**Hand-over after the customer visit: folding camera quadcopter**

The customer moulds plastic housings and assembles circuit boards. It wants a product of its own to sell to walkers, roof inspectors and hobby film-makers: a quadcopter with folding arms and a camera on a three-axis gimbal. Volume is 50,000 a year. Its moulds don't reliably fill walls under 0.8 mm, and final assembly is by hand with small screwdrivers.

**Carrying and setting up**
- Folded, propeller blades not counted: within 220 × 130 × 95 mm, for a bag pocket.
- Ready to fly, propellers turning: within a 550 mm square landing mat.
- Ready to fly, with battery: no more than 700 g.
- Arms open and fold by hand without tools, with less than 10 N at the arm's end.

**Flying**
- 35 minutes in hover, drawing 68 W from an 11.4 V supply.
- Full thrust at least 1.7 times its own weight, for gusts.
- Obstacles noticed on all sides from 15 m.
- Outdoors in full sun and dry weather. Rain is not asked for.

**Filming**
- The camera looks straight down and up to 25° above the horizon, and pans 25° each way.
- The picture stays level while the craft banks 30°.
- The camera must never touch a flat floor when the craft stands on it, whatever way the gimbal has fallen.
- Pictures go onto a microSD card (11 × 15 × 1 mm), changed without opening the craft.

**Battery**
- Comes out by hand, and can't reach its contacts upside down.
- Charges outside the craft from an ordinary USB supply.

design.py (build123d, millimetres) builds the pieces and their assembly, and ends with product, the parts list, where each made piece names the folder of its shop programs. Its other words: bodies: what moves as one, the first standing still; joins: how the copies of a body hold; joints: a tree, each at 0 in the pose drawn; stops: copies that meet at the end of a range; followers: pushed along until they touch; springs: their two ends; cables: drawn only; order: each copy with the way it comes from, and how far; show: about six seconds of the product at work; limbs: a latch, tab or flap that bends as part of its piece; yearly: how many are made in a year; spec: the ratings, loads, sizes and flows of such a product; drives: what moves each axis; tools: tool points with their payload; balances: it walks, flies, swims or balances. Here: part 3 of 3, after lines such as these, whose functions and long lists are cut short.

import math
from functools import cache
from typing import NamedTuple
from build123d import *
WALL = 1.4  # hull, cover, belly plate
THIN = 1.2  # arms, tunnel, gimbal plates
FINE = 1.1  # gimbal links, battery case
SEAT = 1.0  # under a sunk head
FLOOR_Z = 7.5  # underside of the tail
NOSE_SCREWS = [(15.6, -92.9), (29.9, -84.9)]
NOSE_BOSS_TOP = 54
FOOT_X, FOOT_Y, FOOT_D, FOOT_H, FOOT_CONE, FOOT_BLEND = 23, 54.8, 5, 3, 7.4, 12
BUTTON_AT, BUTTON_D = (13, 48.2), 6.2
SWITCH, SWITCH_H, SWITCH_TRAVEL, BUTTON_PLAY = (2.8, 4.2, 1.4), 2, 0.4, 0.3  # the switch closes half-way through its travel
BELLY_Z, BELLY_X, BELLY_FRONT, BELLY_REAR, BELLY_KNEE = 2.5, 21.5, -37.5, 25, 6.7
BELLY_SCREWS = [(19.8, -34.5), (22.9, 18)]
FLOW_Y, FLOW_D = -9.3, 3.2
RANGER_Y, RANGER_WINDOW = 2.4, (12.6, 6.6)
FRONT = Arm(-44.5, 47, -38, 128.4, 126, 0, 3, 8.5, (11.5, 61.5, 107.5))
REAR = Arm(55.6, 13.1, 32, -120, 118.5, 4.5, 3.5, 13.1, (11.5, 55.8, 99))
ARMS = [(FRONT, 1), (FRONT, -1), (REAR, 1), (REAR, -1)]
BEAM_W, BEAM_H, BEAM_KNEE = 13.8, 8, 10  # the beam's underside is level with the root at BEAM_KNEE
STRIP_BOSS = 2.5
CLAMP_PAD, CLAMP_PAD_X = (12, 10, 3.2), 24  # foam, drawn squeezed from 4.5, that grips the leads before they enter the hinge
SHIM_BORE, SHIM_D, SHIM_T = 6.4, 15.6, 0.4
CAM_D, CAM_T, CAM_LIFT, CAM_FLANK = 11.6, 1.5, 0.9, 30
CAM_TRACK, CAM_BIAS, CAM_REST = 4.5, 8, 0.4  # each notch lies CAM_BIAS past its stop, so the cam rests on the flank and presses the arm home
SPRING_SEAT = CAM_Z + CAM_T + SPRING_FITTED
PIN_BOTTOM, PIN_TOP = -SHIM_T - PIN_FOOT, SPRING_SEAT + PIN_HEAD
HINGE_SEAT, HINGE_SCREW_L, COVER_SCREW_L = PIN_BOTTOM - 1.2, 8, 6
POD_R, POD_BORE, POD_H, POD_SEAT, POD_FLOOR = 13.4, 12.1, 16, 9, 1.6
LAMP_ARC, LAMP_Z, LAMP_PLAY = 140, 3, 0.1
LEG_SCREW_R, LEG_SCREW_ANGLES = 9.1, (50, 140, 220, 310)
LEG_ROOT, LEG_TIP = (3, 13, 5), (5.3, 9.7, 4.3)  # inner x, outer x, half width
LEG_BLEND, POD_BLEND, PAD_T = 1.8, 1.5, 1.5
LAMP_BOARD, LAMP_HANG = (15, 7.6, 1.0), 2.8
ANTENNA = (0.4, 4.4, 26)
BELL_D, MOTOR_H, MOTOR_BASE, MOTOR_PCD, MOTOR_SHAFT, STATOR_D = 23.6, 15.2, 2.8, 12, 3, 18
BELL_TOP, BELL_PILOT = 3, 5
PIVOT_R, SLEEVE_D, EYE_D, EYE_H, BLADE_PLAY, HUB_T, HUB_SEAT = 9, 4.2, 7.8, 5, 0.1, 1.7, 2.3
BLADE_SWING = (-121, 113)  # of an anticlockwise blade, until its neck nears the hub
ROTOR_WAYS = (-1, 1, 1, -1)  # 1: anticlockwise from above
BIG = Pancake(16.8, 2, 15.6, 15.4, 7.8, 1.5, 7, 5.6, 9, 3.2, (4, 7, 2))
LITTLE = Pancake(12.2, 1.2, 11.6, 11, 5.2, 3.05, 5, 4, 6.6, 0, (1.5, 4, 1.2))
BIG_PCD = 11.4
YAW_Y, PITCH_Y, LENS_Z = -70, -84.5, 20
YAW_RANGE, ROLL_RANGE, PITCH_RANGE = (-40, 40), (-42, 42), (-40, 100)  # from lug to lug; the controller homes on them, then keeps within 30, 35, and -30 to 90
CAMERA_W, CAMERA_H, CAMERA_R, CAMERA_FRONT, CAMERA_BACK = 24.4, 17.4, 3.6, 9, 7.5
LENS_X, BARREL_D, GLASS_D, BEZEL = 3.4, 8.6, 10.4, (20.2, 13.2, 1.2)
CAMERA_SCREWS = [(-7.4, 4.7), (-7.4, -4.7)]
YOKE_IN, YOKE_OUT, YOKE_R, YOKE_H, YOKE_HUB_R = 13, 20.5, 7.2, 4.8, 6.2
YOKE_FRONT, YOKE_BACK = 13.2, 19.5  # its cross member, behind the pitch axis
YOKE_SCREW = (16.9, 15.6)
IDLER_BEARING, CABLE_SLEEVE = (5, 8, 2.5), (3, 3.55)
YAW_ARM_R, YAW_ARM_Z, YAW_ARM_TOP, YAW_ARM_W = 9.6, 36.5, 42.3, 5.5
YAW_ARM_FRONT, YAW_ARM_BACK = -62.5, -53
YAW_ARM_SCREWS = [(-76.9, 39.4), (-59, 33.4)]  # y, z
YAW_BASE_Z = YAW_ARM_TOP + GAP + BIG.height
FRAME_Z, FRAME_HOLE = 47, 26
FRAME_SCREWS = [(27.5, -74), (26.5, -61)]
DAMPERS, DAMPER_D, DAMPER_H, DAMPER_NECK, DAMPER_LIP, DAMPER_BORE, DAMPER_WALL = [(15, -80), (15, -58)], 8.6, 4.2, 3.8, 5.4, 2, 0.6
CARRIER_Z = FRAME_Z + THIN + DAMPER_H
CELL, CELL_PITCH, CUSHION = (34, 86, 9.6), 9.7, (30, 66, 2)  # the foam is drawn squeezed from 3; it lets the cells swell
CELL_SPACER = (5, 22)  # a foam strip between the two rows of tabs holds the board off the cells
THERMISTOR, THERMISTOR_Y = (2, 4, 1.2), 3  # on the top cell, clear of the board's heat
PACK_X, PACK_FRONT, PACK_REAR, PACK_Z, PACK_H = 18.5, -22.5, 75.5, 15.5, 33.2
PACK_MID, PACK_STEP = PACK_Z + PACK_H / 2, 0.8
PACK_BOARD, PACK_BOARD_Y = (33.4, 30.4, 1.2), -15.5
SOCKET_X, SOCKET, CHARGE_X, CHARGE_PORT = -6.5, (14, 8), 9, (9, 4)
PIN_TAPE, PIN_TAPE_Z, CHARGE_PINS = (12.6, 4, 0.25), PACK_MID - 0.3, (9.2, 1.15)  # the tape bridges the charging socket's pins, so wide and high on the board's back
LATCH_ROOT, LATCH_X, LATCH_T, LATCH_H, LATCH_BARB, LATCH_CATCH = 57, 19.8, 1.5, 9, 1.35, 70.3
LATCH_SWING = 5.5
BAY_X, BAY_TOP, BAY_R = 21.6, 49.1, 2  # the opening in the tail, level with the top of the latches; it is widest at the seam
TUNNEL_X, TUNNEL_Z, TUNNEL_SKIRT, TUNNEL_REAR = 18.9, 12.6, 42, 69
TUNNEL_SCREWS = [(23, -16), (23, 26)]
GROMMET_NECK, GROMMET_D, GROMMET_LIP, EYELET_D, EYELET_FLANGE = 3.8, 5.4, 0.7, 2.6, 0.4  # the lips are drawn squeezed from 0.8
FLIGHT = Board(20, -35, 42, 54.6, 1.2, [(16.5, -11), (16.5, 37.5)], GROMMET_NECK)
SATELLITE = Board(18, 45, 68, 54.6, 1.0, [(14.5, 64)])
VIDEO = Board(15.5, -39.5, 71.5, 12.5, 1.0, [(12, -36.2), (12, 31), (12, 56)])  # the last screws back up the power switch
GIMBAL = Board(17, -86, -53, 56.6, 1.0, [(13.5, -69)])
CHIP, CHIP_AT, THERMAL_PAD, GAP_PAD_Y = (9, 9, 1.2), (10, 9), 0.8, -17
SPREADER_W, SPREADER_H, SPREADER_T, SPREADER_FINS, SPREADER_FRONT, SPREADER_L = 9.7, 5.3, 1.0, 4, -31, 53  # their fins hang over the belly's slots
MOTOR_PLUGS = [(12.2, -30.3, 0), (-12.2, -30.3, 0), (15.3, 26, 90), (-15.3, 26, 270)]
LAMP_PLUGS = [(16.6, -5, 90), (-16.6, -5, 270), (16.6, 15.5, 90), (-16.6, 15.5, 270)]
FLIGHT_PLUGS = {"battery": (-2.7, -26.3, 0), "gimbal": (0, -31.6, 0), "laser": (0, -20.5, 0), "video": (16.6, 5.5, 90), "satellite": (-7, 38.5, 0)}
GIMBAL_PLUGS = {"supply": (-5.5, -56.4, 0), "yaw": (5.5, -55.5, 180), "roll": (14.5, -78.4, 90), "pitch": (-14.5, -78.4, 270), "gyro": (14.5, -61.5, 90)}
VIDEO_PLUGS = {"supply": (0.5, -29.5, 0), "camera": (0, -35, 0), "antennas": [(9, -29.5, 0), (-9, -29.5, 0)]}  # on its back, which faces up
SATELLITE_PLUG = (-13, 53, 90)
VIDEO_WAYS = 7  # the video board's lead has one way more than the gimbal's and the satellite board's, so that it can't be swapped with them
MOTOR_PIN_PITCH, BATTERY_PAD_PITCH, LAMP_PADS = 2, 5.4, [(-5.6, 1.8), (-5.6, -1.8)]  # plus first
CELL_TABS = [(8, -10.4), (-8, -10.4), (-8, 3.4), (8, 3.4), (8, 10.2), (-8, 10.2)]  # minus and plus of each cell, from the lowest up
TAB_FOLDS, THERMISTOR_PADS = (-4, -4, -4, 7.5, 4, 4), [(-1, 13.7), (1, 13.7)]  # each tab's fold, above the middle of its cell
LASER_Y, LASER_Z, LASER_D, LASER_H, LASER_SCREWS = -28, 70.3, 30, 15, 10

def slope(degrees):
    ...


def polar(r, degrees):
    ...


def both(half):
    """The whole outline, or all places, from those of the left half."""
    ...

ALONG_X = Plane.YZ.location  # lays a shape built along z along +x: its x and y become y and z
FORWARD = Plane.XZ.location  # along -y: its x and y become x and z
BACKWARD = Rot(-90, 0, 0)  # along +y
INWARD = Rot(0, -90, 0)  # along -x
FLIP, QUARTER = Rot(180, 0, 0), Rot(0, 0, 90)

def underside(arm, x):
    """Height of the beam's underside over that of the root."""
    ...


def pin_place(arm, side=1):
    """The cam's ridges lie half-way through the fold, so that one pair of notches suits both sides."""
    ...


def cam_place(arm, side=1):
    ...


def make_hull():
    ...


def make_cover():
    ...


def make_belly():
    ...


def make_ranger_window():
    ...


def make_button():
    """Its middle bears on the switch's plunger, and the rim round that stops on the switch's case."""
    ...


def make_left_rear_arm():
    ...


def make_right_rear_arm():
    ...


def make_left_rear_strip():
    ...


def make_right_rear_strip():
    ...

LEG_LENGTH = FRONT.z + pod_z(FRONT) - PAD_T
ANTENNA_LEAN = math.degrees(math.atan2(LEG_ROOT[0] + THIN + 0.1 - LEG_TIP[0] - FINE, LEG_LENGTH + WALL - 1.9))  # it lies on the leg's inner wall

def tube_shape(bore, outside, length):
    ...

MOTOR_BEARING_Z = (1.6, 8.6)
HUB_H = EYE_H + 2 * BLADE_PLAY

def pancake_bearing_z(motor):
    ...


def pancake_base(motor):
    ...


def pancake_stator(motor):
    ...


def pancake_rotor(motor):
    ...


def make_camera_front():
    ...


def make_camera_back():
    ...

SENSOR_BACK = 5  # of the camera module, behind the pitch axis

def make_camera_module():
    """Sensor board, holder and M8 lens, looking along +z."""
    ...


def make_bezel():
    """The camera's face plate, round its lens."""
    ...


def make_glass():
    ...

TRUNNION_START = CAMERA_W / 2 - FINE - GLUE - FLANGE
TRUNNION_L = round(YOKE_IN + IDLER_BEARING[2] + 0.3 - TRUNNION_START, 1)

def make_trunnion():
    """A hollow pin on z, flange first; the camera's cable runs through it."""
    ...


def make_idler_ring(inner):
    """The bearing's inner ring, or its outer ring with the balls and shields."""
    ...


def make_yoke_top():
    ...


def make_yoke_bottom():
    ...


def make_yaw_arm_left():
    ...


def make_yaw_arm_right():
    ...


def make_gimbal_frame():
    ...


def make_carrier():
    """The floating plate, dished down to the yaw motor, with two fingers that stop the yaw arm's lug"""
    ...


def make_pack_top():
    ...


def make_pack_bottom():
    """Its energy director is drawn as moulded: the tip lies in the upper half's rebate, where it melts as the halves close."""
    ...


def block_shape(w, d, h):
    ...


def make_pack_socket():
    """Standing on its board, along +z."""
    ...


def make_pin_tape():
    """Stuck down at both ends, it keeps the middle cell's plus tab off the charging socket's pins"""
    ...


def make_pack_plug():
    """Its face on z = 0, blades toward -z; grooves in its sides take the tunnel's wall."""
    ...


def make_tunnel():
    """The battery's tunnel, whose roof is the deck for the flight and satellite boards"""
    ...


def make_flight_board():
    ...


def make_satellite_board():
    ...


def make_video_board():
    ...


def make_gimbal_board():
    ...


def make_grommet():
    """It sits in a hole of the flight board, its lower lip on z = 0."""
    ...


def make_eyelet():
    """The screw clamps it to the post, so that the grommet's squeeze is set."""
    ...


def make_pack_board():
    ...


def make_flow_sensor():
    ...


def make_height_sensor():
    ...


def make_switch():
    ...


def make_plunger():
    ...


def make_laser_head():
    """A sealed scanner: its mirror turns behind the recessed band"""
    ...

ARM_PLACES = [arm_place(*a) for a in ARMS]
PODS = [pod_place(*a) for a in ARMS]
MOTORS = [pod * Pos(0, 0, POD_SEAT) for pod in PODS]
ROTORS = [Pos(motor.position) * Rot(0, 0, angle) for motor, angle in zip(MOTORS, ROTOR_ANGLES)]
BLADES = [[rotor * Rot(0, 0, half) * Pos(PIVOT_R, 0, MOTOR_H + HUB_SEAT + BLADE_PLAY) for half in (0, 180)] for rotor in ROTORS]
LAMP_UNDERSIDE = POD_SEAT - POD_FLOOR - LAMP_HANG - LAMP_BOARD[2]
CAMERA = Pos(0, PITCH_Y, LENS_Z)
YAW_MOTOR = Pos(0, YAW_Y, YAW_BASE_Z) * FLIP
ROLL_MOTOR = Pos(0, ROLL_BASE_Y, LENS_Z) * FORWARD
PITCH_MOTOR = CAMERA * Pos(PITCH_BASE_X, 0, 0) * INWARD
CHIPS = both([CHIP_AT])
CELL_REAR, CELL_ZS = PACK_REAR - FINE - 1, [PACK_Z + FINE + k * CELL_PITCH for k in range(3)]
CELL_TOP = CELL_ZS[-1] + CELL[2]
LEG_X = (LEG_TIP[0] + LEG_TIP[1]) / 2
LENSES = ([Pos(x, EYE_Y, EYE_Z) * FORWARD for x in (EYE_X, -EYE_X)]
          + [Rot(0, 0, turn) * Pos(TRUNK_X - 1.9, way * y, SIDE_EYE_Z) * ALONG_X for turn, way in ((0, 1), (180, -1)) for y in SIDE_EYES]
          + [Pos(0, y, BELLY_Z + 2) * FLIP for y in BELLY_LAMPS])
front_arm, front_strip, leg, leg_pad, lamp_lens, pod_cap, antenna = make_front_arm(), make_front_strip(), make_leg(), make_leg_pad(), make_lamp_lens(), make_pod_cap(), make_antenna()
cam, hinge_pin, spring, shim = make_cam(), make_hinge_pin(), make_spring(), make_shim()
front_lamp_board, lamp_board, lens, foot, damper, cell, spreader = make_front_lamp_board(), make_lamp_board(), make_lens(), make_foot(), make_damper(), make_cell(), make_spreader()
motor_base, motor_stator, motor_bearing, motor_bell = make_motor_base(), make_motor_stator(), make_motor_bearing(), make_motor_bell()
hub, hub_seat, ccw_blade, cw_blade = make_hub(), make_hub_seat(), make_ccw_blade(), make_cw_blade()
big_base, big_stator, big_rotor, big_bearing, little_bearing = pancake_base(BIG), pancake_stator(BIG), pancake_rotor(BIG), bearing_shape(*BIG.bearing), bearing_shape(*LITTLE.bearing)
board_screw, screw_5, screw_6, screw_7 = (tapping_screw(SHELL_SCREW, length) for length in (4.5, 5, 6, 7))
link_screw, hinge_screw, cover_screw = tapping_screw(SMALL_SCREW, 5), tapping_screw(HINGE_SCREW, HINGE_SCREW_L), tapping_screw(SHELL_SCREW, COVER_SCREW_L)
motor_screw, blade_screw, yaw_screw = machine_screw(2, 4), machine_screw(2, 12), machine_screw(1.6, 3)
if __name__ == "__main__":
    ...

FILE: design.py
    grommet, eyelet, clamp_pad = make_grommet(), make_eyelet(), block_shape(*CLAMP_PAD)
    thermal_pad, gap_pad = (block_shape(*CHIP[:2], t) for t in (THERMAL_PAD, CHIP[2] + THERMAL_PAD))
    assembly = Compound(children=[
        Pos() * make_hull(),  # Hull-1
        Pos() * make_cover(),  # Top cover-1
        Pos() * make_belly(),  # Belly plate-1
        Pos() * make_tunnel(),  # Battery tunnel-1
        *[place * lens for place in LENSES],  # Sensor lens
        Pos(0, RANGER_Y, BELLY_Z) * make_ranger_window(),  # Height window-1
        Pos(*BUTTON_AT, FLOOR_Z) * make_button(),  # Power button-1
        *[Pos(*at, FOOT_H) * foot for at in both([(FOOT_X, FOOT_Y)])],  # Tail foot
        Pos(0, LASER_Y, LASER_Z) * make_laser_head(),  # Laser head-1
        *[place * front_arm for place in ARM_PLACES[:2]],  # Front arm
        ARM_PLACES[2] * make_left_rear_arm(),  # Left rear arm-1
        ARM_PLACES[3] * make_right_rear_arm(),  # Right rear arm-1
        *[place * front_strip for place in ARM_PLACES[:2]],  # Front strip
        ARM_PLACES[2] * make_left_rear_strip(),  # Left rear strip-1
        ARM_PLACES[3] * make_right_rear_strip(),  # Right rear strip-1
        *[place * Pos(CLAMP_PAD_X, 0, underside(arm, CLAMP_PAD_X) + BEAM_H - THIN) * Rot(0, arm.droop, 0) * FLIP * clamp_pad for (arm, _), place in zip(ARMS, ARM_PLACES)],  # Cable clamp pad
        *[pod * leg for pod in PODS[:2]],  # Leg
        *[pod * Pos(LEG_X, 0, -LEG_LENGTH - PAD_T) * leg_pad for pod in PODS[:2]],  # Leg pad
        *[pod * Pos(LEG_TIP[0] + FINE, 0, 2 - LEG_LENGTH) * Rot(0, ANTENNA_LEAN, 0) * Pos(0, 0, ANTENNA[2] + 6) * antenna for pod in PODS[:2]],  # Antenna
        *[pod * Pos(0, 0, LAMP_Z) * lamp_lens for pod in PODS[:2]],  # Lamp lens
        *[pod * pod_cap for pod in PODS[2:]],  # Pod cap
        *[pod * Pos(0, 0, LAMP_UNDERSIDE) * front_lamp_board for pod in PODS[:2]],  # Front lamp board
        *[pod * Pos(0, 0, LAMP_UNDERSIDE + LAMP_BOARD[2]) * FLIP * lamp_board for pod in PODS[2:]],  # Lamp board
        *[place * Pos(0, 0, -SHIM_T) * shim for place in ARM_PLACES],  # Hinge shim
        *[cam_place(*a) * cam for a in ARMS],  # Hinge cam
        *[cam_place(*a) * Pos(0, 0, CAM_T) * spring for a in ARMS],  # Hinge spring
        *[pin_place(*a) * hinge_pin for a in ARMS],  # Hinge pin
        *[place * motor_base for place in MOTORS],  # Motor base
        *[place * motor_stator for place in MOTORS],  # Motor stator
        *[place * Pos(0, 0, z) * motor_bearing for place in MOTORS for z in MOTOR_BEARING_Z],  # Motor bearing
        *[place * motor_bell for place in ROTORS],  # Motor bell
        *[place * Pos(0, 0, MOTOR_H) * hub_seat for place in ROTORS],  # Hub seat
        *[place * Pos(0, 0, MOTOR_H + HUB_SEAT) * hub for place in ROTORS],  # Propeller hub
        *[place * cw_blade for places, way in zip(BLADES, ROTOR_WAYS) if way < 0 for place in places],  # Clockwise blade
        *[place * ccw_blade for places, way in zip(BLADES, ROTOR_WAYS) if way > 0 for place in places],  # Anticlockwise blade
        Pos(0, 0, FRAME_Z) * make_gimbal_frame(),  # Gimbal frame-1
        *[Pos(*at, FRAME_Z + THIN) * damper for at in both(DAMPERS)],  # Damper
        Pos(0, 0, CARRIER_Z) * make_carrier(),  # Gimbal carrier-1
        *[place * big_base for place in (YAW_MOTOR, ROLL_MOTOR)],  # Gimbal motor base
        *[place * big_stator for place in (YAW_MOTOR, ROLL_MOTOR)],  # Gimbal motor stator
        *[place * Pos(0, 0, z) * big_bearing for place in (YAW_MOTOR, ROLL_MOTOR) for z in pancake_bearing_z(BIG)],  # Gimbal motor bearing
        *[place * big_rotor for place in (YAW_MOTOR, ROLL_MOTOR * QUARTER)],  # Gimbal motor rotor
        PITCH_MOTOR * pancake_base(LITTLE),  # Pitch motor base-1
        PITCH_MOTOR * pancake_stator(LITTLE),  # Pitch motor stator-1
        *[PITCH_MOTOR * Pos(0, 0, z) * little_bearing for z in pancake_bearing_z(LITTLE)],  # Pitch motor bearing
        PITCH_MOTOR * QUARTER * pancake_rotor(LITTLE),  # Pitch motor rotor-1
        Pos() * make_yaw_arm_left(),  # Yaw arm left-1
        Pos() * make_yaw_arm_right(),  # Yaw arm right-1
        CAMERA * make_yoke_top(),  # Yoke top-1
        CAMERA * make_yoke_bottom(),  # Yoke bottom-1
        CAMERA * INWARD * Pos(0, 0, YOKE_IN + 0.1) * make_idler_ring(inner=False),  # Idler outer ring-1
        CAMERA * INWARD * Pos(0, 0, YOKE_IN + 0.1) * make_idler_ring(inner=True),  # Idler inner ring-1
        CAMERA * INWARD * Pos(0, 0, TRUNNION_START) * make_trunnion(),  # Trunnion-1
        CAMERA * INWARD * Pos(0, 0, TRUNNION_START - 0.3) * tube_shape(*CABLE_SLEEVE, TRUNNION_L + 0.6),  # Cable sleeve-1
        CAMERA * FORWARD * make_camera_front(),  # Camera front-1
        CAMERA * BACKWARD * make_camera_back(),  # Camera back-1
        CAMERA * FORWARD * Pos(LENS_X, 0, 0) * make_camera_module(),  # Camera module-1
        CAMERA * FORWARD * Pos(0, 0, CAMERA_FRONT - BEZEL[2]) * make_bezel(),  # Camera bezel-1
        CAMERA * FORWARD * Pos(LENS_X, 0, CAMERA_FRONT - BEZEL[2]) * make_glass(),  # Camera glass-1
        Pos(0, 0, PACK_MID) * make_pack_top(),  # Battery top-1
        Pos(0, 0, PACK_MID) * make_pack_bottom(),  # Battery bottom-1
        *[Pos(0, CELL_REAR, z) * cell for z in CELL_ZS],  # Cell
        Pos(0, CELL_REAR - 1 - CUSHION[1] / 2, CELL_TOP) * block_shape(*CUSHION),  # Cell cushion-1
        Pos(0, THERMISTOR_Y, CELL_TOP) * block_shape(*THERMISTOR),  # Cell thermistor-1
        Pos(0, PACK_BOARD_Y, PACK_MID) * BACKWARD * block_shape(*CELL_SPACER, CELL_REAR - CELL[1] - PACK_BOARD_Y),  # Cell spacer-1
        Pos(CHARGE_X, PACK_BOARD_Y, PIN_TAPE_Z) * BACKWARD * make_pin_tape(),  # Insulating tape-1
        Pos(0, PACK_BOARD_Y, PACK_MID) * FORWARD * make_pack_board(),  # Battery board-1
        Pos(SOCKET_X, PACK_BOARD_Y - PACK_BOARD[2], PACK_MID) * FORWARD * make_pack_socket(),  # Battery socket-1
        Pos(SOCKET_X, PACK_FRONT, PACK_MID) * FORWARD * make_pack_plug(),  # Battery plug-1
        Pos(0, 0, FLIGHT.z) * make_flight_board(),  # Flight board-1
        *[Pos(*at, FLIGHT.z - GROMMET_LIP) * grommet for at in both(FLIGHT.holes)],  # Board grommet
        *[Pos(*at, FLIGHT.z - GROMMET_LIP) * eyelet for at in both(FLIGHT.holes)],  # Board eyelet
        Pos(0, 0, SATELLITE.z) * make_satellite_board(),  # Satellite board-1
        Pos(0, 0, GIMBAL.z) * make_gimbal_board(),  # Gimbal board-1
        Pos(0, 0, VIDEO.z + VIDEO.t) * Rot(0, 180, 0) * make_video_board(),  # Video board-1
        Pos(*CHIPS[0], VIDEO.z) * FLIP * block_shape(*CHIP),  # Video chip-1
        Pos(*CHIPS[1], VIDEO.z) * FLIP * block_shape(*CHIP),  # Radio module-1
        *[Pos(*at, VIDEO.z - CHIP[2]) * FLIP * thermal_pad for at in CHIPS],  # Thermal pad
        *[Pos(x, GAP_PAD_Y, VIDEO.z) * FLIP * gap_pad for x, _ in CHIPS],  # Gap pad
        *[Pos(x, SPREADER_FRONT, VIDEO.z - CHIP[2] - THERMAL_PAD) * BACKWARD * spreader for x, _ in CHIPS],  # Heat spreader
        Pos(0, FLOW_Y, VIDEO.z) * FLIP * make_flow_sensor(),  # Optical flow sensor-1
        Pos(0, RANGER_Y, VIDEO.z) * FLIP * make_height_sensor(),  # Height sensor-1
        Pos(*BUTTON_AT, VIDEO.z) * FLIP * make_switch(),  # Power switch-1
        Pos(*BUTTON_AT, VIDEO.z) * FLIP * make_plunger(),  # Switch plunger-1
        *[place * Pos(x, 0, underside(arm, x) + STRIP_BOSS - SEAT) * FLIP * screw_5 for (arm, _), place in zip(ARMS, ARM_PLACES) for x in arm.screws],  # Strip screw
        *[pod * Pos(*polar(LEG_SCREW_R, a), STRIP_BOSS - SEAT) * FLIP * screw_5 for pod in PODS[:2] for a in LEG_SCREW_ANGLES],  # Leg screw
        *[pod * Pos(0, 0, LAMP_UNDERSIDE) * FLIP * screw_5 for pod in PODS],  # Lamp screw
        *[place * Pos(*polar(MOTOR_PCD / 2, a), -POD_FLOOR) * FLIP * motor_screw for place in MOTORS for a in (0, 120, 240)],  # Motor screw
        *[place * Pos(0, 0, HUB_H + HUB_T - BLADE_PLAY) * blade_screw for places in BLADES for place in places],  # Blade screw
        *[place * Pos(0, 0, HINGE_SEAT) * FLIP * hinge_screw for place in ARM_PLACES],  # Hinge screw
        *[place * Pos(0, 0, PIN_TOP + SEAT) * cover_screw for place in ARM_PLACES],  # Cover screw
        *[Pos(*at, NOSE_BOSS_TOP - 1.5) * FLIP * screw_6 for at in both(NOSE_SCREWS)],  # Nose screw
        *[Pos(*at, FLOOR_Z - SEAT) * FLIP * screw_5 for at in both(BELLY_SCREWS)],  # Belly screw
        *[Pos(*at, TUNNEL_Z + 1.3) * screw_5 for at in both(TUNNEL_SCREWS)],  # Tunnel screw
        *[Pos(*at, FRAME_Z + THIN) * screw_5 for at in both(FRAME_SCREWS)],  # Frame screw
        *[Pos(x, LASER_Y, LASER_Z - WALL) * FLIP * screw_5 for x in (LASER_SCREWS, -LASER_SCREWS)],  # Laser screw
        *[Pos(*at, FLIGHT.z + FLIGHT.t + GROMMET_LIP + EYELET_FLANGE) * screw_7 for at in both(FLIGHT.holes)],  # Flight board screw
        *[Pos(*at, board.z + board.t) * board_screw for board in (VIDEO, SATELLITE, GIMBAL) for at in both(board.holes)],  # Board screw
        *[YAW_MOTOR * Pos(*polar(BIG_PCD / 2, a), -THIN) * FLIP * yaw_screw for a in (30, 150, 270)],  # Yaw motor screw
        *[CAMERA * BACKWARD * Pos(*at, 1.5) * link_screw for at in CAMERA_SCREWS],  # Link screw
        *[CAMERA * Pos(*at, 1.8) * link_screw for at in both([YOKE_SCREW])],  # Link screw
        *[ALONG_X * Pos(*at, 1.4) * link_screw for at in YAW_ARM_SCREWS],  # Link screw
    ])


# Product

def made(name, material, finish, **more):
    return {name: {"folder": name.lower().replace(" ", "_"), "material": material, "finish": finish, **more}}


def bought(name, sold_as, material=None, finish=None, grams=None, **more):
    return {name: {key: value for key, value in {"bought": sold_as, "material": material, "finish": finish, "grams": grams, **more}.items() if value}}


def tapped(d, pitch, places, z0, z1):
    return [{"male": False, "d": d, "pitch": pitch, "from": [*at, z0], "to": [*at, z1]} for at in places]


def copies(name, count, start=0):
    return [f"{name}-{start + k + 1}" for k in range(count)]

def spot(place, x=0, y=0, z=0):
    return [round(v, 2) for v in (place * Pos(x, y, z)).position]


def put(names, way=None, travel=20):
    step = {"put": [names] if isinstance(names, str) else names}
    return step if way is None else {**step, "from": list(way), "travel": travel}


GREY, BLACK, SMOKE = "#5c5d5f plastic", "#1c1c1d plastic", "#3a3f41 plastic"
UP, DOWN, FORE, AFT, LEFT, RIGHT = (0, 0, 1), (0, 0, -1), (0, -1, 0), (0, 1, 0), (1, 0, 0), (-1, 0, 0)
ROTOR_MOTOR = "brushless outrunner motor 1806, 1300 KV, 11.4 V, 6 A peak"
BIG_MOTOR = "brushless gimbal motor 1304, hollow shaft of 3.2 bore, Hall sensors, 11.4 V, 0.6 A"
LITTLE_MOTOR = "brushless gimbal motor 0902, Hall sensors, 11.4 V, 0.4 A"
TACT_SWITCH = "tactile switch 4.2 x 2.8 x 2, surface mount, 1.6 N"
SCREWS = {"Strip screw": "TAPPING 1.7x5", "Leg screw": "TAPPING 1.7x5", "Lamp screw": "TAPPING 1.7x5", "Motor screw": "ISO7045 M2x4", "Blade screw": "ISO7045 M2x12", "Hinge screw": "TAPPING 2x8",
          "Cover screw": "TAPPING 1.7x6", "Nose screw": "TAPPING 1.7x6", "Belly screw": "TAPPING 1.7x5", "Tunnel screw": "TAPPING 1.7x5", "Frame screw": "TAPPING 1.7x5", "Laser screw": "TAPPING 1.7x5",
          "Flight board screw": "TAPPING 1.7x7", "Board screw": "TAPPING 1.7x4.5", "Yaw motor screw": "ISO7045 M1.6x3", "Link screw": "TAPPING 1.4x5"}
PIECES = [
    *(made(name, "ASA", GREY) for name in ("Top cover", "Belly plate", "Power button")),
    made("Battery tunnel", "ABS", BLACK),
    *(made(name, "PA6-GF30", GREY) for name in ("Hull", "Leg", "Front arm", "Left rear arm", "Right rear arm", "Front strip", "Left rear strip", "Right rear strip")),
    *(made(name, "PA6-GF30", BLACK) for name in ("Hinge pin", "Propeller hub", "Hub seat", "Clockwise blade", "Anticlockwise blade")),
    *(made(name, "PC", SMOKE) for name in ("Sensor lens", "Height window", "Lamp lens", "Pod cap")),
    *(made(name, "PC-ABS", "#2e2f31 plastic") for name in ("Gimbal frame", "Gimbal carrier", "Yaw arm left", "Yaw arm right", "Yoke top", "Yoke bottom", "Camera front", "Camera back")),
    made("Battery top", "PC-ABS V0", GREY), made("Battery bottom", "PC-ABS V0", GREY),
    *(made(name, "FR4", BLACK) for name in ("Flight board", "Gimbal board", "Video board", "Satellite board", "Battery board", "Front lamp board", "Lamp board")),
    made("Camera bezel", "PC-ABS", "#55595b plastic"),
    made("Leg pad", "rubber EPDM", "black rubber"),
    made("Hinge cam", "stainless steel 316", "steel"), made("Hinge shim", "stainless spring steel 301", "steel"), made("Hinge spring", "spring steel", "steel"),
    made("Trunnion", "brass C360", "brass"), made("Heat spreader", "aluminium 6063-T6", "black anodised"),
    bought("Motor base", ROTOR_MOTOR, "aluminium", "black anodised", 2.4, threads=tapped(2, 0.4, [polar(MOTOR_PCD / 2, a) for a in (0, 120, 240)], 0, MOTOR_BASE)),
    bought("Motor stator", ROTOR_MOTOR, "copper on silicon steel", "copper", 9),
    bought("Motor bearing", ROTOR_MOTOR, "bearing steel", "steel", 0.45),
    bought("Motor bell", ROTOR_MOTOR, "aluminium, steel and magnets", "aluminium", 10, threads=tapped(2, 0.4, both([(PIVOT_R, 0)]), MOTOR_H, MOTOR_H - BELL_TOP)),
    bought("Gimbal motor base", BIG_MOTOR, "aluminium", "black anodised", 1.2, threads=tapped(1.6, 0.35, [polar(BIG_PCD / 2, a) for a in (30, 150, 270)], 0, BIG.base_h)),
    bought("Gimbal motor stator", BIG_MOTOR, "copper on silicon steel", "copper", 2.4),
    bought("Gimbal motor bearing", BIG_MOTOR, "bearing steel", "steel", 0.2),
    bought("Gimbal motor rotor", BIG_MOTOR, "steel and magnets", "blackened steel", 3),
    bought("Pitch motor base", LITTLE_MOTOR, "aluminium", "black anodised", 0.5),
    bought("Pitch motor stator", LITTLE_MOTOR, "copper on silicon steel", "copper", 0.8),
    bought("Pitch motor bearing", LITTLE_MOTOR, "bearing steel", "steel", 0.07),
    bought("Pitch motor rotor", LITTLE_MOTOR, "steel and magnets", "blackened steel", 1.4),
    *(bought(f"Idler {which} ring", "miniature ball bearing MR85ZZ, 5 x 8 x 2.5", "bearing steel", "steel", grams) for which, grams in (("outer", 0.28), ("inner", 0.1))),
    bought("Camera module", "4K camera module with M8 lens, and a gyro on its own SPI lead, 3.3 V", "glass and plastic", "#23323c plastic", 3.5),
    bought("Camera glass", "coated cover glass 10.4 x 1.2", "glass", "clear", 0.2),
    bought("Laser head", "laser obstacle scanner, 360 degrees, 20 m, 5 V 0.8 W", "ABS", SMOKE, 18),
    bought("Antenna", "5 GHz strip antenna with coaxial lead", "polyimide", "black plastic", 0.4),
    bought("Cell", "lithium polymer pouch cell 963486, 3.8 V, 3500 mAh, 10 C", "lithium polymer", "aluminium", 63),
    bought("Battery socket", "blade battery socket, 4 poles, 30 A", "PA6", "black plastic", 1.5),
    bought("Battery plug", "blade battery plug, 4 poles, 30 A", "PA6", "black plastic", 2),
    bought("Video chip", "4K video encoder chip, QFN 9 x 9, 1.2 W", "epoxy", "black plastic", 0.3),
    bought("Radio module", "5 GHz Wi-Fi module 9 x 9, 0.9 W", "tinplate", "steel", 0.4),
    bought("Thermal pad", "adhesive thermal pad 9 x 9 x 0.8", "silicone", "#8fa3b8 rubber", 0.15),
    bought("Gap pad", "adhesive thermal pad 9 x 9 x 2", "silicone", "#8fa3b8 rubber", 0.38),
    bought("Optical flow sensor", "optical flow camera module 8 x 8, 3.3 V", "plastic", "black plastic", 0.6),
    bought("Height sensor", "infrared time-of-flight module 9 x 5, 3.3 V", "plastic", "black plastic", 0.4),
    bought("Power switch", TACT_SWITCH, "plastic", "steel", 0.05),
    bought("Switch plunger", TACT_SWITCH, "plastic", "black plastic", 0.01),
    bought("Cable sleeve", "nylon tube 3 x 3.55", "PA12", "white plastic", 0.02),
    bought("Cable clamp pad", "adhesive foam pad 12 x 10 x 4.5", "foam", "black rubber", 0.04),
    bought("Board grommet", "silicone damping grommet 2.6 x 5.4 x 2.8, for a 3.8 hole", "silicone", "black rubber", 0.04),
    bought("Board eyelet", "flanged brass eyelet 1.9 x 2.6 x 2.6, flange 5.4", "brass", "brass", 0.12),
    bought("Damper", "hollow silicone gimbal damping ball 8.6, for 3.8 holes", "silicone", "#7d8c90 rubber", 0.18),
    bought("Cell cushion", "adhesive foam pad 30 x 66 x 3", "foam", "black rubber", 0.5),
    bought("Cell spacer", "foam strip 5 x 22 x 3, adhesive on both faces", "foam", "black rubber", 0.04),
    bought("Insulating tape", "adhesive fish paper tape 4 x 0.25", "paper", "#3f6b55 plastic", 0.02),
    bought("Cell thermistor", "NTC thermistor 10k, epoxy bead 2 x 4 x 1.2 on leads", "epoxy", "black plastic", 0.05),
    bought("Tail foot", "FOOT 5x3", None, "black rubber"),
    *(bought(name, size, None, "blackened steel") for name, size in SCREWS.items()),
]

CORNERS = ["front left", "front right", "rear left", "rear right"]
ARM_NAMES = ["Front arm-1", "Front arm-2", "Left rear arm-1", "Right rear arm-1"]
LAMP_NAMES = copies("Front lamp board", 2) + copies("Lamp board", 2)
STRIP_NAMES = ["Front strip-1", "Front strip-2", "Left rear strip-1", "Right rear strip-1"]
BLADE_NAMES = [copies("Clockwise blade", 2), copies("Anticlockwise blade", 2), copies("Anticlockwise blade", 2, 2), copies("Clockwise blade", 2, 2)]
# For folding, the blades are laid along their arms, and each rear rotor's outer blade is swung back
STOWED = [{"front left rotor": 90}, {"front right rotor": -86}, {"rear left rotor": -97, "rear left blade B": 100}, {"rear right rotor": 102, "rear right blade A": -100}]
GIMBAL_MOTORS = [[f"Gimbal motor base-{n}", f"Gimbal motor stator-{n}", *copies("Gimbal motor bearing", 2, 2 * n - 2), f"Gimbal motor rotor-{n}"] for n in (1, 2)]
GIMBAL_MOTORS.append(["Pitch motor base-1", "Pitch motor stator-1", *copies("Pitch motor bearing", 2), "Pitch motor rotor-1"])
PACK = ["Battery top-1", "Battery bottom-1", *copies("Cell", 3), "Cell cushion-1", "Cell spacer-1", "Insulating tape-1", "Cell thermistor-1", "Battery board-1", "Battery socket-1"]
VIDEO_UNITS = ["Video chip-1", "Radio module-1", "Optical flow sensor-1", "Height sensor-1", "Power switch-1"]

bodies = {
    "frame": ["Hull-1"],
    "yaw arm": [GIMBAL_MOTORS[0][-1], "Yaw arm left-1", "Yaw arm right-1", *copies("Link screw", 2, 4), *GIMBAL_MOTORS[1][:-1]],
    "yoke": [GIMBAL_MOTORS[1][-1], "Yoke top-1", "Yoke bottom-1", *copies("Link screw", 2, 2), "Idler outer ring-1", *GIMBAL_MOTORS[2][:-1]],
    "camera": [GIMBAL_MOTORS[2][-1], "Camera front-1", "Camera back-1", "Camera module-1", "Camera bezel-1", "Camera glass-1", "Trunnion-1", "Cable sleeve-1", "Idler inner ring-1", *copies("Link screw", 2)],
    "battery": PACK,
    "button": ["Power button-1"],
    "plunger": ["Switch plunger-1"],
}
joints = [
    {"name": "gimbal yaw", "type": "hinge", "on": "frame", "moves": "yaw arm", "at": spot(YAW_MOTOR, z=BIG.height / 2), "axis": UP, "range": YAW_RANGE},
    {"name": "gimbal roll", "type": "hinge", "on": "yaw arm", "moves": "yoke", "at": spot(ROLL_MOTOR, z=BIG.height / 2), "axis": AFT, "range": ROLL_RANGE},
    {"name": "gimbal pitch", "type": "hinge", "on": "yoke", "moves": "camera", "at": spot(CAMERA), "axis": LEFT, "range": PITCH_RANGE},
    {"name": "battery", "type": "slide", "on": "frame", "moves": "battery", "at": [0, 0, PACK_MID], "axis": AFT, "range": [0, 100], "comes_out": True,
     "after": {"left latch": LATCH_SWING, "right latch": LATCH_SWING}, "holds_by": ["Battery top-1", "Top cover-1"]},
    *({"name": name, "type": "slide", "on": "frame", "moves": name, "at": [*BUTTON_AT, z], "axis": UP, "range": [0, stroke]}
      for name, z, stroke in (("button", FLOOR_Z + WALL / 2, BUTTON_PLAY + SWITCH_TRAVEL), ("plunger", VIDEO.z - 1, SWITCH_TRAVEL))),
]
limbs = [{"name": f"{hand} latch", "of": "Battery top-1", "box": [[min(side * x for x in (LATCH_X - 0.2, BAY_X + 2)), LATCH_ROOT + 3, -1], [max(side * x for x in (LATCH_X - 0.2, BAY_X + 2)), PACK_REAR + 4, LATCH_H + 1]],
          "at": [side * (LATCH_X + LATCH_T / 2), LATCH_ROOT + 3, PACK_MID + LATCH_H / 2], "axis": [0, 0, side], "range": [0, LATCH_SWING]} for hand, side in (("left", 1), ("right", -1))]
drives = [{"joint": f"gimbal {axis}", "by": [motor[1], motor[-1]], "rated": rated, "peak": peak, "speed": 100}
          for axis, motor, rated, peak in zip(("yaw", "roll", "pitch"), GIMBAL_MOTORS, (0.006, 0.006, 0.002), (0.012, 0.012, 0.005))]
joins = [
    *([name, seat, "glue"] for name, seat in zip(copies("Sensor lens", 8), ["Hull-1"] * 2 + ["Top cover-1"] * 4 + ["Belly plate-1"] * 2)),
    *([name, "Hull-1", "glue"] for name in copies("Tail foot", 2)),
    ["Height window-1", "Belly plate-1", "glue"], ["Battery plug-1", "Battery tunnel-1", "glue"],
    *([name, "Video board-1", "solder"] for name in VIDEO_UNITS),
    *([f"{pad}-{n}", other, "glue"] for n, chip in zip((1, 2), VIDEO_UNITS) for pad, base in (("Thermal pad", chip), ("Gap pad", "Video board-1")) for other in (base, f"Heat spreader-{n}")),
    *([name, plate, "snap"] for name in copies("Damper", 4) for plate in ("Gimbal frame-1", "Gimbal carrier-1")),  # their rubber lips are pulled through the holes
    *([name, "Flight board-1", "snap"] for name in copies("Board grommet", 4)),  # likewise
    *([name, "Gimbal motor base-1", "glue"] for name in copies("Yaw motor screw", 3)),  # a threadlocker that lets go to a screwdriver
    ["Gimbal motor rotor-1", "Yaw arm right-1", "glue"], ["Gimbal motor base-2", "Yaw arm right-1", "glue"],
    ["Gimbal motor rotor-2", "Yoke bottom-1", "glue"], ["Pitch motor base-1", "Yoke bottom-1", "glue"], ["Idler outer ring-1", "Yoke bottom-1", "glue"],
    *([name, "Camera front-1", "glue"] for name in ("Pitch motor rotor-1", "Trunnion-1", "Camera module-1", "Camera bezel-1", "Camera glass-1")),
    ["Cable sleeve-1", "Trunnion-1", "glue"], ["Idler inner ring-1", "Trunnion-1", "glue"],
    ["Battery socket-1", "Battery board-1", "solder"], ["Battery top-1", "Battery bottom-1", "weld"],  # the weld is ultrasonic
    ["Cell spacer-1", "Cell-2", "glue"], ["Cell spacer-1", "Battery board-1", "glue"], ["Insulating tape-1", "Battery board-1", "glue"],
    ["Cell-1", "Battery bottom-1", "glue"], ["Cell-2", "Cell-1", "glue"], ["Cell-3", "Cell-2", "glue"], ["Cell cushion-1", "Cell-3", "glue"], ["Cell thermistor-1", "Cell-3", "glue"],  # by double-sided tape
]
stops = [{"joint": "button", "at": 0, "between": ["Power button-1", "Hull-1"]}, {"joint": "button", "at": BUTTON_PLAY + SWITCH_TRAVEL, "between": ["Power button-1", "Power switch-1"]}]
stops += [{"joint": f"gimbal {axis}", "at": at, "between": [moving, other]} for axis, ends, pairs in (
    ("yaw", YAW_RANGE, [("Yaw arm left-1", "Gimbal carrier-1"), ("Yaw arm right-1", "Gimbal carrier-1")]),
    ("roll", ROLL_RANGE, [("Yoke top-1", "Yaw arm left-1"), ("Yoke top-1", "Yaw arm right-1")]),
    ("pitch", PITCH_RANGE, [("Camera back-1", "Yoke top-1"), ("Camera back-1", "Yoke bottom-1")])) for at, (moving, other) in zip(ends, pairs)]
followers = [{"joint": "plunger", "between": ["Switch plunger-1", "Power button-1"], "toward": -1}]
springs, arm_groups, propeller_steps = [], [], []
for k, (corner, (arm, side)) in enumerate(zip(CORNERS, ARMS)):
    n, link, fold = k + 1, ARM_NAMES[k], side * arm.fold
    motor = [f"Motor base-{n}", f"Motor stator-{n}", *copies("Motor bearing", 2, 2 * k), f"Motor bell-{n}"]
    pod_end = [f"Lamp lens-{n}", f"Leg-{n}", f"Leg pad-{n}", f"Antenna-{n}", *copies("Leg screw", 4, 4 * k)] if arm is FRONT else [f"Pod cap-{n - 2}"]
    bodies[f"{corner} arm"] = [link, STRIP_NAMES[k], f"Cable clamp pad-{n}", *motor[:-1], LAMP_NAMES[k], f"Lamp screw-{n}", *copies("Motor screw", 3, 3 * k), *copies("Strip screw", 3, 3 * k), *pod_end]
    bodies[f"{corner} cam"] = [f"Hinge cam-{n}"]
    bodies[f"{corner} rotor"] = [motor[-1], f"Hub seat-{n}", f"Propeller hub-{n}", *copies("Blade screw", 2, 2 * k)]
    first = dict(STOWED[k])
    if arm is FRONT:  # the legs sweep through the place of the open rear arms
        first |= {**STOWED[k + 2], f"{CORNERS[k + 2]} fold": side * REAR.fold}
    joints += [
        {"name": f"{corner} fold", "type": "hinge", "on": "frame", "moves": f"{corner} arm", "at": spot(ARM_PLACES[k], z=arm.root / 2), "axis": UP, "range": sorted((0, fold)),
         "after": first, "holds_by": [f"Hinge cam-{n}", link], "lifted": True},
        {"name": f"{corner} detent", "type": "slide", "on": "frame", "moves": f"{corner} cam", "at": spot(cam_place(arm, side)), "axis": UP, "range": [-0.1, CAM_LIFT - CAM_REST + 0.1]},
        {"name": f"{corner} rotor", "type": "hinge", "on": f"{corner} arm", "moves": f"{corner} rotor", "at": spot(MOTORS[k], z=MOTOR_H / 2), "axis": UP},
    ]
    for letter, name, place in zip("AB", BLADE_NAMES[k], BLADES[k]):
        bodies[f"{corner} blade {letter}"] = [name]
        joints.append({"name": f"{corner} blade {letter}", "type": "hinge", "on": f"{corner} rotor", "moves": f"{corner} blade {letter}", "at": spot(place, z=EYE_H / 2), "axis": UP,
                       "range": sorted(ROTOR_WAYS[k] * end for end in BLADE_SWING), "holds_by": "load"})
    drives.append({"joint": f"{corner} rotor", "by": [motor[1], motor[-1]], "rated": 0.03, "peak": 0.044, "speed": 42600})
    stops += [{"joint": f"{corner} fold", "at": at, "between": [link, other]} for at, other in ((0, "Hull-1"), (fold, "Top cover-1" if arm is FRONT else "Hull-1"))]
    followers.append({"joint": f"{corner} detent", "between": [f"Hinge cam-{n}", link], "toward": -1})
    springs.append({"copy": f"Hinge spring-{n}", "from": ["frame", spot(ARM_PLACES[k], z=SPRING_SEAT)], "to": [f"{corner} cam", spot(cam_place(arm, side), z=CAM_T)]})
    joins.append([f"Cable clamp pad-{n}", link, "glue"])
    joins += [[screw, part, "glue"] for screws, part in ((copies("Motor screw", 3, 3 * k), motor[0]), (copies("Blade screw", 2, 2 * k), motor[-1])) for screw in screws]  # a threadlocker that lets go to a screwdriver
    steps = [put(link), put(f"Cable clamp pad-{n}", DOWN), put(motor, UP), put(copies("Motor screw", 3, 3 * k), DOWN), put(LAMP_NAMES[k], DOWN), put(f"Lamp screw-{n}", DOWN),
             put(STRIP_NAMES[k], DOWN), put(copies("Strip screw", 3, 3 * k), DOWN)]
    if arm is FRONT:
        joins += [[f"Lamp lens-{n}", link, "glue"], [f"Leg pad-{n}", f"Leg-{n}", "glue"], [f"Antenna-{n}", f"Leg-{n}", "glue"]]
        arm_groups.append({"group": f"{corner} leg", "steps": [put(f"Leg-{n}"), put(f"Antenna-{n}", UP, 40), put(f"Leg pad-{n}", DOWN)]})
        steps += [put(f"Lamp lens-{n}", DOWN), put(f"@{corner} leg", DOWN), put(copies("Leg screw", 4, 4 * k), DOWN, 50)]
    else:
        joins.append([pod_end[0], link, "snap"])
        steps.append(put(pod_end, DOWN))
    arm_groups.append({"group": f"{corner} arm", "steps": steps})
    propeller_steps += [{"group": f"{corner} propeller", "steps": [put(f"Propeller hub-{n}"), put(BLADE_NAMES[k], DOWN)]}, put(f"@{corner} propeller", UP)]

order = [
    *arm_groups,
    {"group": "trunnion", "steps": [put("Trunnion-1"), put("Cable sleeve-1", LEFT)]},
    {"group": "camera", "steps": [put("Camera front-1"), put("Camera bezel-1", FORE), put("Camera glass-1", FORE), put("Camera module-1", AFT), put(GIMBAL_MOTORS[2], AFT), put("@trunnion", AFT),
                                  put("Camera back-1", AFT), put(copies("Link screw", 2), AFT), put(["Idler outer ring-1", "Idler inner ring-1"], RIGHT)]},
    {"group": "yoke", "steps": [put("Yoke top-1"), {**put("@camera", DOWN), "turn": {"at": spot(CAMERA), "axis": LEFT, "angle": PITCH_RANGE[1]}},
                                put(GIMBAL_MOTORS[1], DOWN), put("Yoke bottom-1", DOWN), put(copies("Link screw", 2, 2), UP)]},
    {"group": "mount", "steps": [put("Gimbal frame-1"), put(copies("Damper", 4), UP), put("Gimbal carrier-1", UP)]},
    {"group": "gimbal", "steps": [put("Yaw arm right-1"), put("@yoke", LEFT, 40), put(GIMBAL_MOTORS[0], LEFT), put("Yaw arm left-1", LEFT, 30), put(copies("Link screw", 2, 4), LEFT),
                                  put("@mount", UP), put(copies("Yaw motor screw", 3), UP), put("Gimbal board-1", UP), put(copies("Board screw", 2, 8), UP)]},
    {"group": "video", "steps": [put("Video board-1"), put([*VIDEO_UNITS, "Switch plunger-1"], DOWN), put(copies("Thermal pad", 2) + copies("Gap pad", 2), DOWN), put(copies("Heat spreader", 2), DOWN)]},
    {"group": "flight", "steps": [put("Flight board-1"), put(copies("Board grommet", 4), UP), put(copies("Board eyelet", 4), UP)]},
    {"group": "cover", "steps": [put("Top cover-1"), put("Laser head-1", UP), put(copies("Laser screw", 2), DOWN, 50), put(copies("Sensor lens", 2, 2), LEFT), put(copies("Sensor lens", 2, 4), RIGHT)]},
    {"group": "belly", "steps": [put("Belly plate-1"), put("Height window-1", UP), put(copies("Sensor lens", 2, 6), DOWN)]},
    {"group": "deck", "steps": [put("Battery tunnel-1"), put("Battery plug-1", DOWN, 30), put("@flight", UP), put(copies("Flight board screw", 4), UP),
                                put("Satellite board-1", UP), put(copies("Board screw", 2, 6), UP)]},
    # The cells' tabs and the thermistor are soldered to the board on the bench; the tabs fold up as the block goes into the case
    {"group": "battery contacts", "steps": [put("Battery board-1"), put("Battery socket-1", FORE), put("Insulating tape-1", AFT)]},
    {"group": "cells", "steps": [put("Cell-1"), *(put(name, UP) for name in [*copies("Cell", 2, 1), "Cell thermistor-1", "Cell cushion-1"]), put("Cell spacer-1", FORE), put("@battery contacts", FORE)]},
    {"group": "battery", "steps": [put("Battery bottom-1"), put("@cells", UP, 40), put("Battery top-1", UP)]},
    put("Hull-1"), put(copies("Sensor lens", 2), FORE), put(copies("Tail foot", 2), DOWN), put("Power button-1", UP, 60),
    put("@video", UP, 60), put(copies("Board screw", 6), UP, 60),
    {"put": ["@gimbal"], "path": [[0, 0, 11], [0, 8.7, 0], [0, 0, 50]]}, put(copies("Frame screw", 4), UP, 30),
    put(copies("Hinge shim", 4), UP, 50), *(put(f"@{corner} arm", UP, 70) for corner in CORNERS),
    *(put(copies(name, 4), UP, 50) for name in ("Hinge cam", "Hinge spring", "Hinge pin")), put(copies("Hinge screw", 4), DOWN, 30),
    # The camera, the antennas and the seven-way lead are plugged into the video board while it lies open
    put("@deck", UP, 60), put(copies("Tunnel screw", 4), UP, 60),
    put("@cover", UP, 60), put(copies("Cover screw", 4), UP), put(copies("Nose screw", 4), DOWN, 30),
    put("@belly", DOWN), put(copies("Belly screw", 4), DOWN),
    put(copies("Hub seat", 4), UP), *propeller_steps, put(copies("Blade screw", 8), UP), put("@battery", AFT, 105),
]


# Leads

def on(body, place, *points):
    return [(body, (place * Pos(*point)).position) for point in points]


def lead(d, colour, corners):
    """A lead along (body, point) corners, each rounded to a little over three diameters."""
    bodies_on, spots = zip(*corners)
    ways = [(b - a).normalized() for a, b in zip(spots, spots[1:])]
    marks = [(bodies_on[0], spots[0], ways[0])]
    for body, corner, a, b in zip(bodies_on[1:], spots[1:], ways, ways[1:]):
        reach = 3.1 * d * math.tan(math.radians(a.get_angle(b)) / 2)
        if reach > 0.05:
            marks += [(body, corner - a * reach, a), (body, corner + b * reach, b)]
    marks.append((bodies_on[-1], spots[-1], ways[-1]))
    return {"d": d, "finish": f"{colour} rubber", "through": [[body, [round(v, 2) for v in at], [round(v, 3) for v in way]] for body, at, way in marks]}


def plug_place(board, plug):
    """On the board's top, with the mouth of a level plug toward -y."""
    return Pos(plug[0], plug[1], board.z + board.t) * Rot(0, 0, plug[2])


class Lane(NamedTuple):
    """Where a wire lies in the left arm."""
    y: float  # in the beam
    z: float  # in the root; it rises over the strip's lips
    r: float  # round the pin
    out: float  # y where it leaves the root, beside the heel


PHASE_WIRE, LAMP_WIRE, COAX, SIGNAL_WIRE, POWER_WIRE, TAB = 1.1, 0.5, 0.8, 0.6, 2.2, 0.2
BUNDLE = 0.9  # six or seven cores of 0.3
PHASE_LANES = [Lane(4.8, 2.1, 6.1, 3.3), Lane(3.6, 2.1, 5, 2.1), Lane(-3.6, 2.1, -5, -2.1)]
LAMP_LANES = [Lane(-4.5, 1.55, -5.9, -3), Lane(-5.1, 1.55, -6.4, -3.6)]
COAX_LANE = Lane(-4.8, 2.3, -6.2, -3.3)
LANE_RISE, PLUG_MID, PLUG_END = 1.3, 1.3, 2.5  # wires end in their crimps; the housings round those are left out
PHASE_LOOP = 19  # the middle one of a front motor's leads doubles back this far ahead of its plug
CRAFT = Pos()


def through_arm(k, lane, *in_pod):
    """From points in the pod, along the beam and round the pin, out of the back of the root."""
    (arm, side), body = ARMS[k], f"{CORNERS[k]} arm"
    beam_run = [(x, lane.y, underside(arm, x) + lane.z + LANE_RISE) for x in (arm.screws[-1] + 1, arm.screws[0] + 6)]
    root = [(arm.screws[0], lane.y), (4.6, lane.y), (1.2, lane.r), (-slope(22.5) * abs(lane.r), lane.r), (abs(lane.out) - math.sqrt(2) * abs(lane.r), lane.out)]
    return (on(body, PODS[k], *((x, side * y, z) for x, y, z in in_pod))
            + on(body, ARM_PLACES[k], *((x, side * y, z) for x, y, z in beam_run), *((x, side * y, lane.z) for x, y in root)))


def past_root(k, lane, back):
    return on("frame", ARM_PLACES[k], (-back, ARMS[k][1] * lane.out, lane.z))


def arm_leads(k):
    """Every motor is plugged alike, red on pin 1: a strap on the flight board sets each speed controller's way of turning."""
    arm, side = ARMS[k]
    leads = []
    for n, (lane, colour) in enumerate(zip(PHASE_LANES, ("red", "white", "black"))):
        y, pin = 0.7 - 1.2 * n, MOTOR_PIN_PITCH * (n - 1.5)
        start = through_arm(k, lane, (-8.5, y, POD_SEAT + MOTOR_BASE + 0.6), (-8.5, y, lane.z + LANE_RISE))
        plug = plug_place(FLIGHT, MOTOR_PLUGS[k])
        if arm is FRONT:  # a loop of slack in the shoulder takes up the fold
            rise = past_root(k, lane, 14)
            top, turn = rise[0][1] + Vector(0, -1.5, 9 + 1.2 * n), on("frame", plug, (pin, side * 1.2 * (n - 1) - PHASE_LOOP, 1))
            slack = rise + [("frame", top), ("frame", Vector(top.X, turn[0][1].Y, top.Z))] + turn
        else:  # a rear arm's loop lies beside the tunnel
            slack = past_root(k, lane, 13.5 - lane.out * 0.6) + on("frame", CRAFT, (side * (TUNNEL_X + 5.5 - 1.2 * n), 14, 27)) + on("frame", plug, (pin, -7.6, -12), (pin, -7.6, 1))
        leads.append(lead(PHASE_WIRE, colour, start + slack + on("frame", plug, (pin, -2, 1))))
    for lane, (x, y), pin, colour in zip(LAMP_LANES, LAMP_PADS, (-0.5, 0.5), ("red", "black")):
        plug = plug_place(FLIGHT, LAMP_PLUGS[k])
        y *= side if arm is FRONT else -side  # the boards aren't mirrored, and the rear ones are turned over
        start = through_arm(k, lane, (x, y, LAMP_UNDERSIDE - 0.3), (x - 3, y / 4 - 1.5, lane.z + LANE_RISE))
        behind = on("frame", plug, (pin, -5, -6), (pin, -5, PLUG_MID), (pin, -1, PLUG_MID))
        beside = on("frame", CRAFT, *((side * (TUNNEL_X + 3 + pin), y, z) for y, z in ([(PACK_FRONT, 30)] if arm is FRONT else [(40, 20), (11, 20)])))
        leads.append(lead(LAMP_WIRE, colour, start + past_root(k, lane, 15) + beside + behind))
    if arm is FRONT:
        start = through_arm(k, COAX_LANE, (5.3, 0, -7), (7.2, -1, 2.2), (0, -2.6, 2.2), (-9, -2, 2.4))
        leads.append(lead(COAX, "grey", start + past_root(k, COAX_LANE, 17) + on("frame", CRAFT, (side * (TUNNEL_X + 2), -36, 19)) + on("frame", plug_place(VIDEO, VIDEO_PLUGS["antennas"][k]), (0, -2, 14), (0, 0, 1.3))))
    return leads


def up_the_yaw_arm(n, x, z):
    """From (x, z) behind the roll motor, through the yaw arm and up the yaw motor's shaft, as the nth of its five bundles."""
    back, at = YAW_ARM_BACK - 2.1, polar(BUNDLE, (162, 234, 90, 306, 18)[n])
    return (on("yaw arm", CRAFT, (x, back, z), (n - 2, back, YAW_ARM_TOP - 2.9), (at[0], YAW_Y + at[1], YAW_ARM_Z + 1.8))
            + on("frame", CRAFT, (at[0], YAW_Y + at[1], OVER_CARRIER)))


def from_camera(n, x, z):
    """From the sensor board through the trunnion, round the yoke at height z, and through the roll motor's shaft at x."""
    return (on("camera", CAMERA, (LENS_X - 6, SENSOR_BACK - 1.45, z), (-7, 0, z))
            + on("yoke", CAMERA, (-YOKE_SIDE, 0, z), (-YOKE_SIDE, YOKE_BEND - YOKE_SIDE, z), (YOKE_LANE - YOKE_BEND, YOKE_LANE, z), (x, YOKE_LANE, z))
            + up_the_yaw_arm(n, x, LENS_Z + z))


def into_gimbal_plug(name):
    """Round the board's edge, onto its socket."""
    return on("frame", plug_place(GIMBAL, GIMBAL_PLUGS[name]), (0, -8, OVER_CARRIER - GIMBAL.z - GIMBAL.t), (0, -8, 3.6), (0, -0.5, FINE_PLUG))


def ways_of(count):
    """Place and colour of each wire in a plug of 1 mm pitch, from pin 1 on. Each lead joins like pins."""
    return [(n - (count - 1) / 2, colour) for n, colour in zip(range(count), ("red", "black", "yellow", "green", "blue", "white", "black"))]


def cell_tab(n):
    """From its cell to its pad, with a fold that lets the board stand 10 off for the soldering iron. The folds turn away from tabs and pins of another voltage."""
    (x, z), middle = CELL_TABS[n], CELL_ZS[n // 2] + CELL[2] / 2
    fold, gap = middle + TAB_FOLDS[n], CELL_REAR - CELL[1] - PACK_BOARD_Y
    return on("battery", Pos(x, PACK_BOARD_Y), (0, gap, middle), (0, 2, middle), (0, 2, fold), (0, 0.3, fold), (0, 0.3, PACK_MID + z))


OVER_CARRIER, FINE_PLUG = CARRIER_Z + THIN + 0.7, 1.2
YOKE_LANE, YOKE_SIDE, YOKE_BEND = YOKE_FRONT + 1.9, YOKE_OUT - 2.1, 27.6  # across, along, and the sum of both at the corner between
LEAD_R, STATOR_FOOT = BIG_PCD / 2, BIG.base_h + 0.3
VIDEO_RUN = (TUNNEL_X + 3.7, VIDEO.z + 11)  # x and z of the video board's lead, beside the tunnel
LASER_LOOP = 46  # the lead doubles back under the roof, so that it is plugged with the cover held 80 up

# Rails
#   11.4 V, 6 A in hover and 24 A at most: three cells, two 15 A fuses and the protection switches of the battery board, blade plug, two 1 mm2 wires soldered to the flight board
#   5 V, 2 A: step-down converter on the flight board, switched on and off by the button under the tail; video board 0.6 A by a seven-way lead, laser head 0.16 A, four arm lamps 0.12 A
#   3.3 V, 0.6 A: regulator on the flight board's 5 V; controller, speed controllers, inertial sensor, barometer and, by a six-way lead, satellite receiver and compass
#   3.3 V and 1.1 V, 2 A each: converters on the video board; encoder, radio, memory card, camera, optical flow and height sensors
#   11.4 V, 1.6 A at most, for the gimbal: two pins a pole of a six-way lead, whose fifth wire switches the gimbal board on and off with the craft
#   3.3 V, 0.15 A: step-down converter on the gimbal board; its controller, the camera's gyro and the Hall sensors
# Drives and sensors
#   Rotor motors: an EFM8BB10 and three MOSFET half bridges (12 A) each on the flight board, held to 6 A by a shunt, which its amplifier reads at its pads; three phase wires through the arm, a 6.5 A plug
#   Gimbal motors, 0.6 A peak: a DRV8311 driver (5 A) each on the gimbal board; a bundle of seven cores each, for the phases and two Hall sensors
#   Camera: twelve micro-coaxial cores in two bundles to the video board; its gyro: a bundle of six (SPI) straight to the gimbal board
#   The bundles end in plugs of 0.4 pitch, 2.4 x 1 in section, which pass the trunnion and both hollow shafts end on
#   Laser head: four wires to the flight board; antennas: a coaxial lead each from the leg to the video board; arm lamps: two wires each; cell thermistor: two wires to the battery board
#   There are no brakes and no stop button: disarming holds the speed controllers in reset, and pulling the battery cuts everything
cables = [
    *(lead(TAB, "grey", cell_tab(n)) for n in range(len(CELL_TABS))),
    *(lead(LAMP_WIRE, "black", on("battery", CRAFT, (x, PACK_BOARD_Y, PACK_MID + z + 0.3), (x / 3, THERMISTOR_Y - THERMISTOR[1] / 2, CELL_TOP + THERMISTOR[2] / 2))) for x, z in THERMISTOR_PADS),
    *(lead(POWER_WIRE, colour, on("frame", Pos(SOCKET_X + x, FLIGHT_PLUGS["battery"][1], PACK_MID + SOCKET[1] / 2), (0, 0, 0), (0, 0, 4))
           + on("frame", plug_place(FLIGHT, FLIGHT_PLUGS["battery"]), (pad, 0, -5), (pad, 0, -FLIGHT.t))) for x, pad, colour in ((-3, 0, "red"), (3, BATTERY_PAD_PITCH, "black"))),
    *(wire for k in range(4) for wire in arm_leads(k)),
    *(lead(SIGNAL_WIRE, colour, on("frame", plug_place(FLIGHT, FLIGHT_PLUGS["gimbal"]), (x, -1, PLUG_MID), (x, -8, PLUG_MID))
           + on("frame", plug_place(GIMBAL, GIMBAL_PLUGS["supply"]), (x, 0, 8), (x, 0, PLUG_END))) for x, colour in ways_of(6)),
    *(lead(SIGNAL_WIRE, colour, on("frame", plug_place(FLIGHT, FLIGHT_PLUGS["video"]), (x, -1, PLUG_MID), (x, -6, PLUG_MID))
           + on("frame", CRAFT, (VIDEO_RUN[0], x, VIDEO_RUN[1] - x), (VIDEO_RUN[0], VIDEO_PLUGS["supply"][1], VIDEO_RUN[1] - x))
           + on("frame", plug_place(VIDEO, VIDEO_PLUGS["supply"]), (x, 0, 10 - x), (x, 0, PLUG_END))) for x, colour in ways_of(VIDEO_WAYS)),
    *(lead(SIGNAL_WIRE, colour, on("frame", plug_place(FLIGHT, FLIGHT_PLUGS["satellite"]), (x, 0, PLUG_END), (x, 0, 8))
           + on("frame", plug_place(SATELLITE, SATELLITE_PLUG), (x, 0, 8), (x, 0, PLUG_END))) for x, colour in ways_of(6)),
    *(lead(SIGNAL_WIRE, colour, on("frame", Pos(0, LASER_Y, LASER_Z), (x, 0, 0), (x, 0, -3.6), (x, LASER_LOOP, -3.6), (x, LASER_LOOP, -7.5))
           + on("frame", plug_place(FLIGHT, FLIGHT_PLUGS["laser"]), (x, 0, 7), (x, 0, PLUG_END))) for x, colour in ways_of(4)),
    lead(BUNDLE, "black", on("frame", YAW_MOTOR, (0, LEAD_R, STATOR_FOOT), (0, LEAD_R, YAW_BASE_Z - OVER_CARRIER)) + into_gimbal_plug("yaw")),
    lead(BUNDLE, "black", on("yaw arm", ROLL_MOTOR, (0, LEAD_R - 0.7, STATOR_FOOT)) + up_the_yaw_arm(3, 0, LENS_Z + LEAD_R - 0.7) + into_gimbal_plug("roll")),
    lead(BUNDLE, "black", on("yoke", CAMERA, (YOKE_SIDE - 0.5, 3.2, 0), (YOKE_SIDE + 0.2, 4.8, 0), (YOKE_SIDE + 0.2, YOKE_BEND - YOKE_SIDE - 0.2, 0), (YOKE_BEND - YOKE_LANE, YOKE_LANE, 0), (0.6, YOKE_LANE, 0))
         + up_the_yaw_arm(1, 0.6, LENS_Z) + into_gimbal_plug("pitch")),
    lead(BUNDLE, "black", from_camera(4, 0, -BUNDLE) + into_gimbal_plug("gyro")),
    *(lead(BUNDLE, "grey", from_camera(n, x, z) + on("frame", plug_place(VIDEO, VIDEO_PLUGS["camera"]), (pin, -3.8, OVER_CARRIER - VIDEO.z - VIDEO.t), (pin, -3.8, FINE_PLUG), (pin, -0.5, FINE_PLUG)))
      for n, x, z, pin in ((0, -0.6, 0, -1.2), (2, 0, BUNDLE, 1.2))),
]


def spun(turns):
    return {f"{corner} rotor": 360 * turns * way for corner, way in zip(CORNERS, ROTOR_WAYS)}


def stowed(turns):
    return {joint: angle + spun(turns).get(joint, 0) for corner in STOWED for joint, angle in corner.items()}


product = {
    "name": "Folding camera quadcopter with three-axis gimbal",
    "yearly": 50000,
    "pieces": {name: entry for piece in PIECES for name, entry in piece.items()},
    "bodies": bodies, "joins": joins, "joints": joints, "stops": stops, "followers": followers, "springs": springs, "limbs": limbs, "drives": drives, "cables": cables, "order": order,
    "tools": [{"on": "Camera glass-1", "at": spot(CAMERA, y=-CAMERA_FRONT), "payload_kg": 0}],
    "balances": True,
    "show": [
        {"move": {**spun(2), "gimbal pitch": 90}, "seconds": 1.2, "steady": True},
        {"move": {**spun(5), "gimbal pitch": 20, "gimbal yaw": 30, "gimbal roll": 20}, "seconds": 1.2, "steady": True},
        {"move": {**spun(8), "gimbal yaw": -30, "gimbal roll": -20}, "seconds": 1.2, "steady": True},
        {"move": {**stowed(9), "gimbal pitch": 0, "gimbal yaw": 0, "gimbal roll": 0}, "seconds": 1},
        *({"move": {f"{corner} fold": side * arm.fold for corner, (arm, side) in zip(CORNERS, ARMS) if arm is folding}, "seconds": 0.9} for folding in (REAR, FRONT)),
    ],
    "spec": {"grams": 600, "volts": 11.4, "watts": 68, "run_hours": 0.53},
}
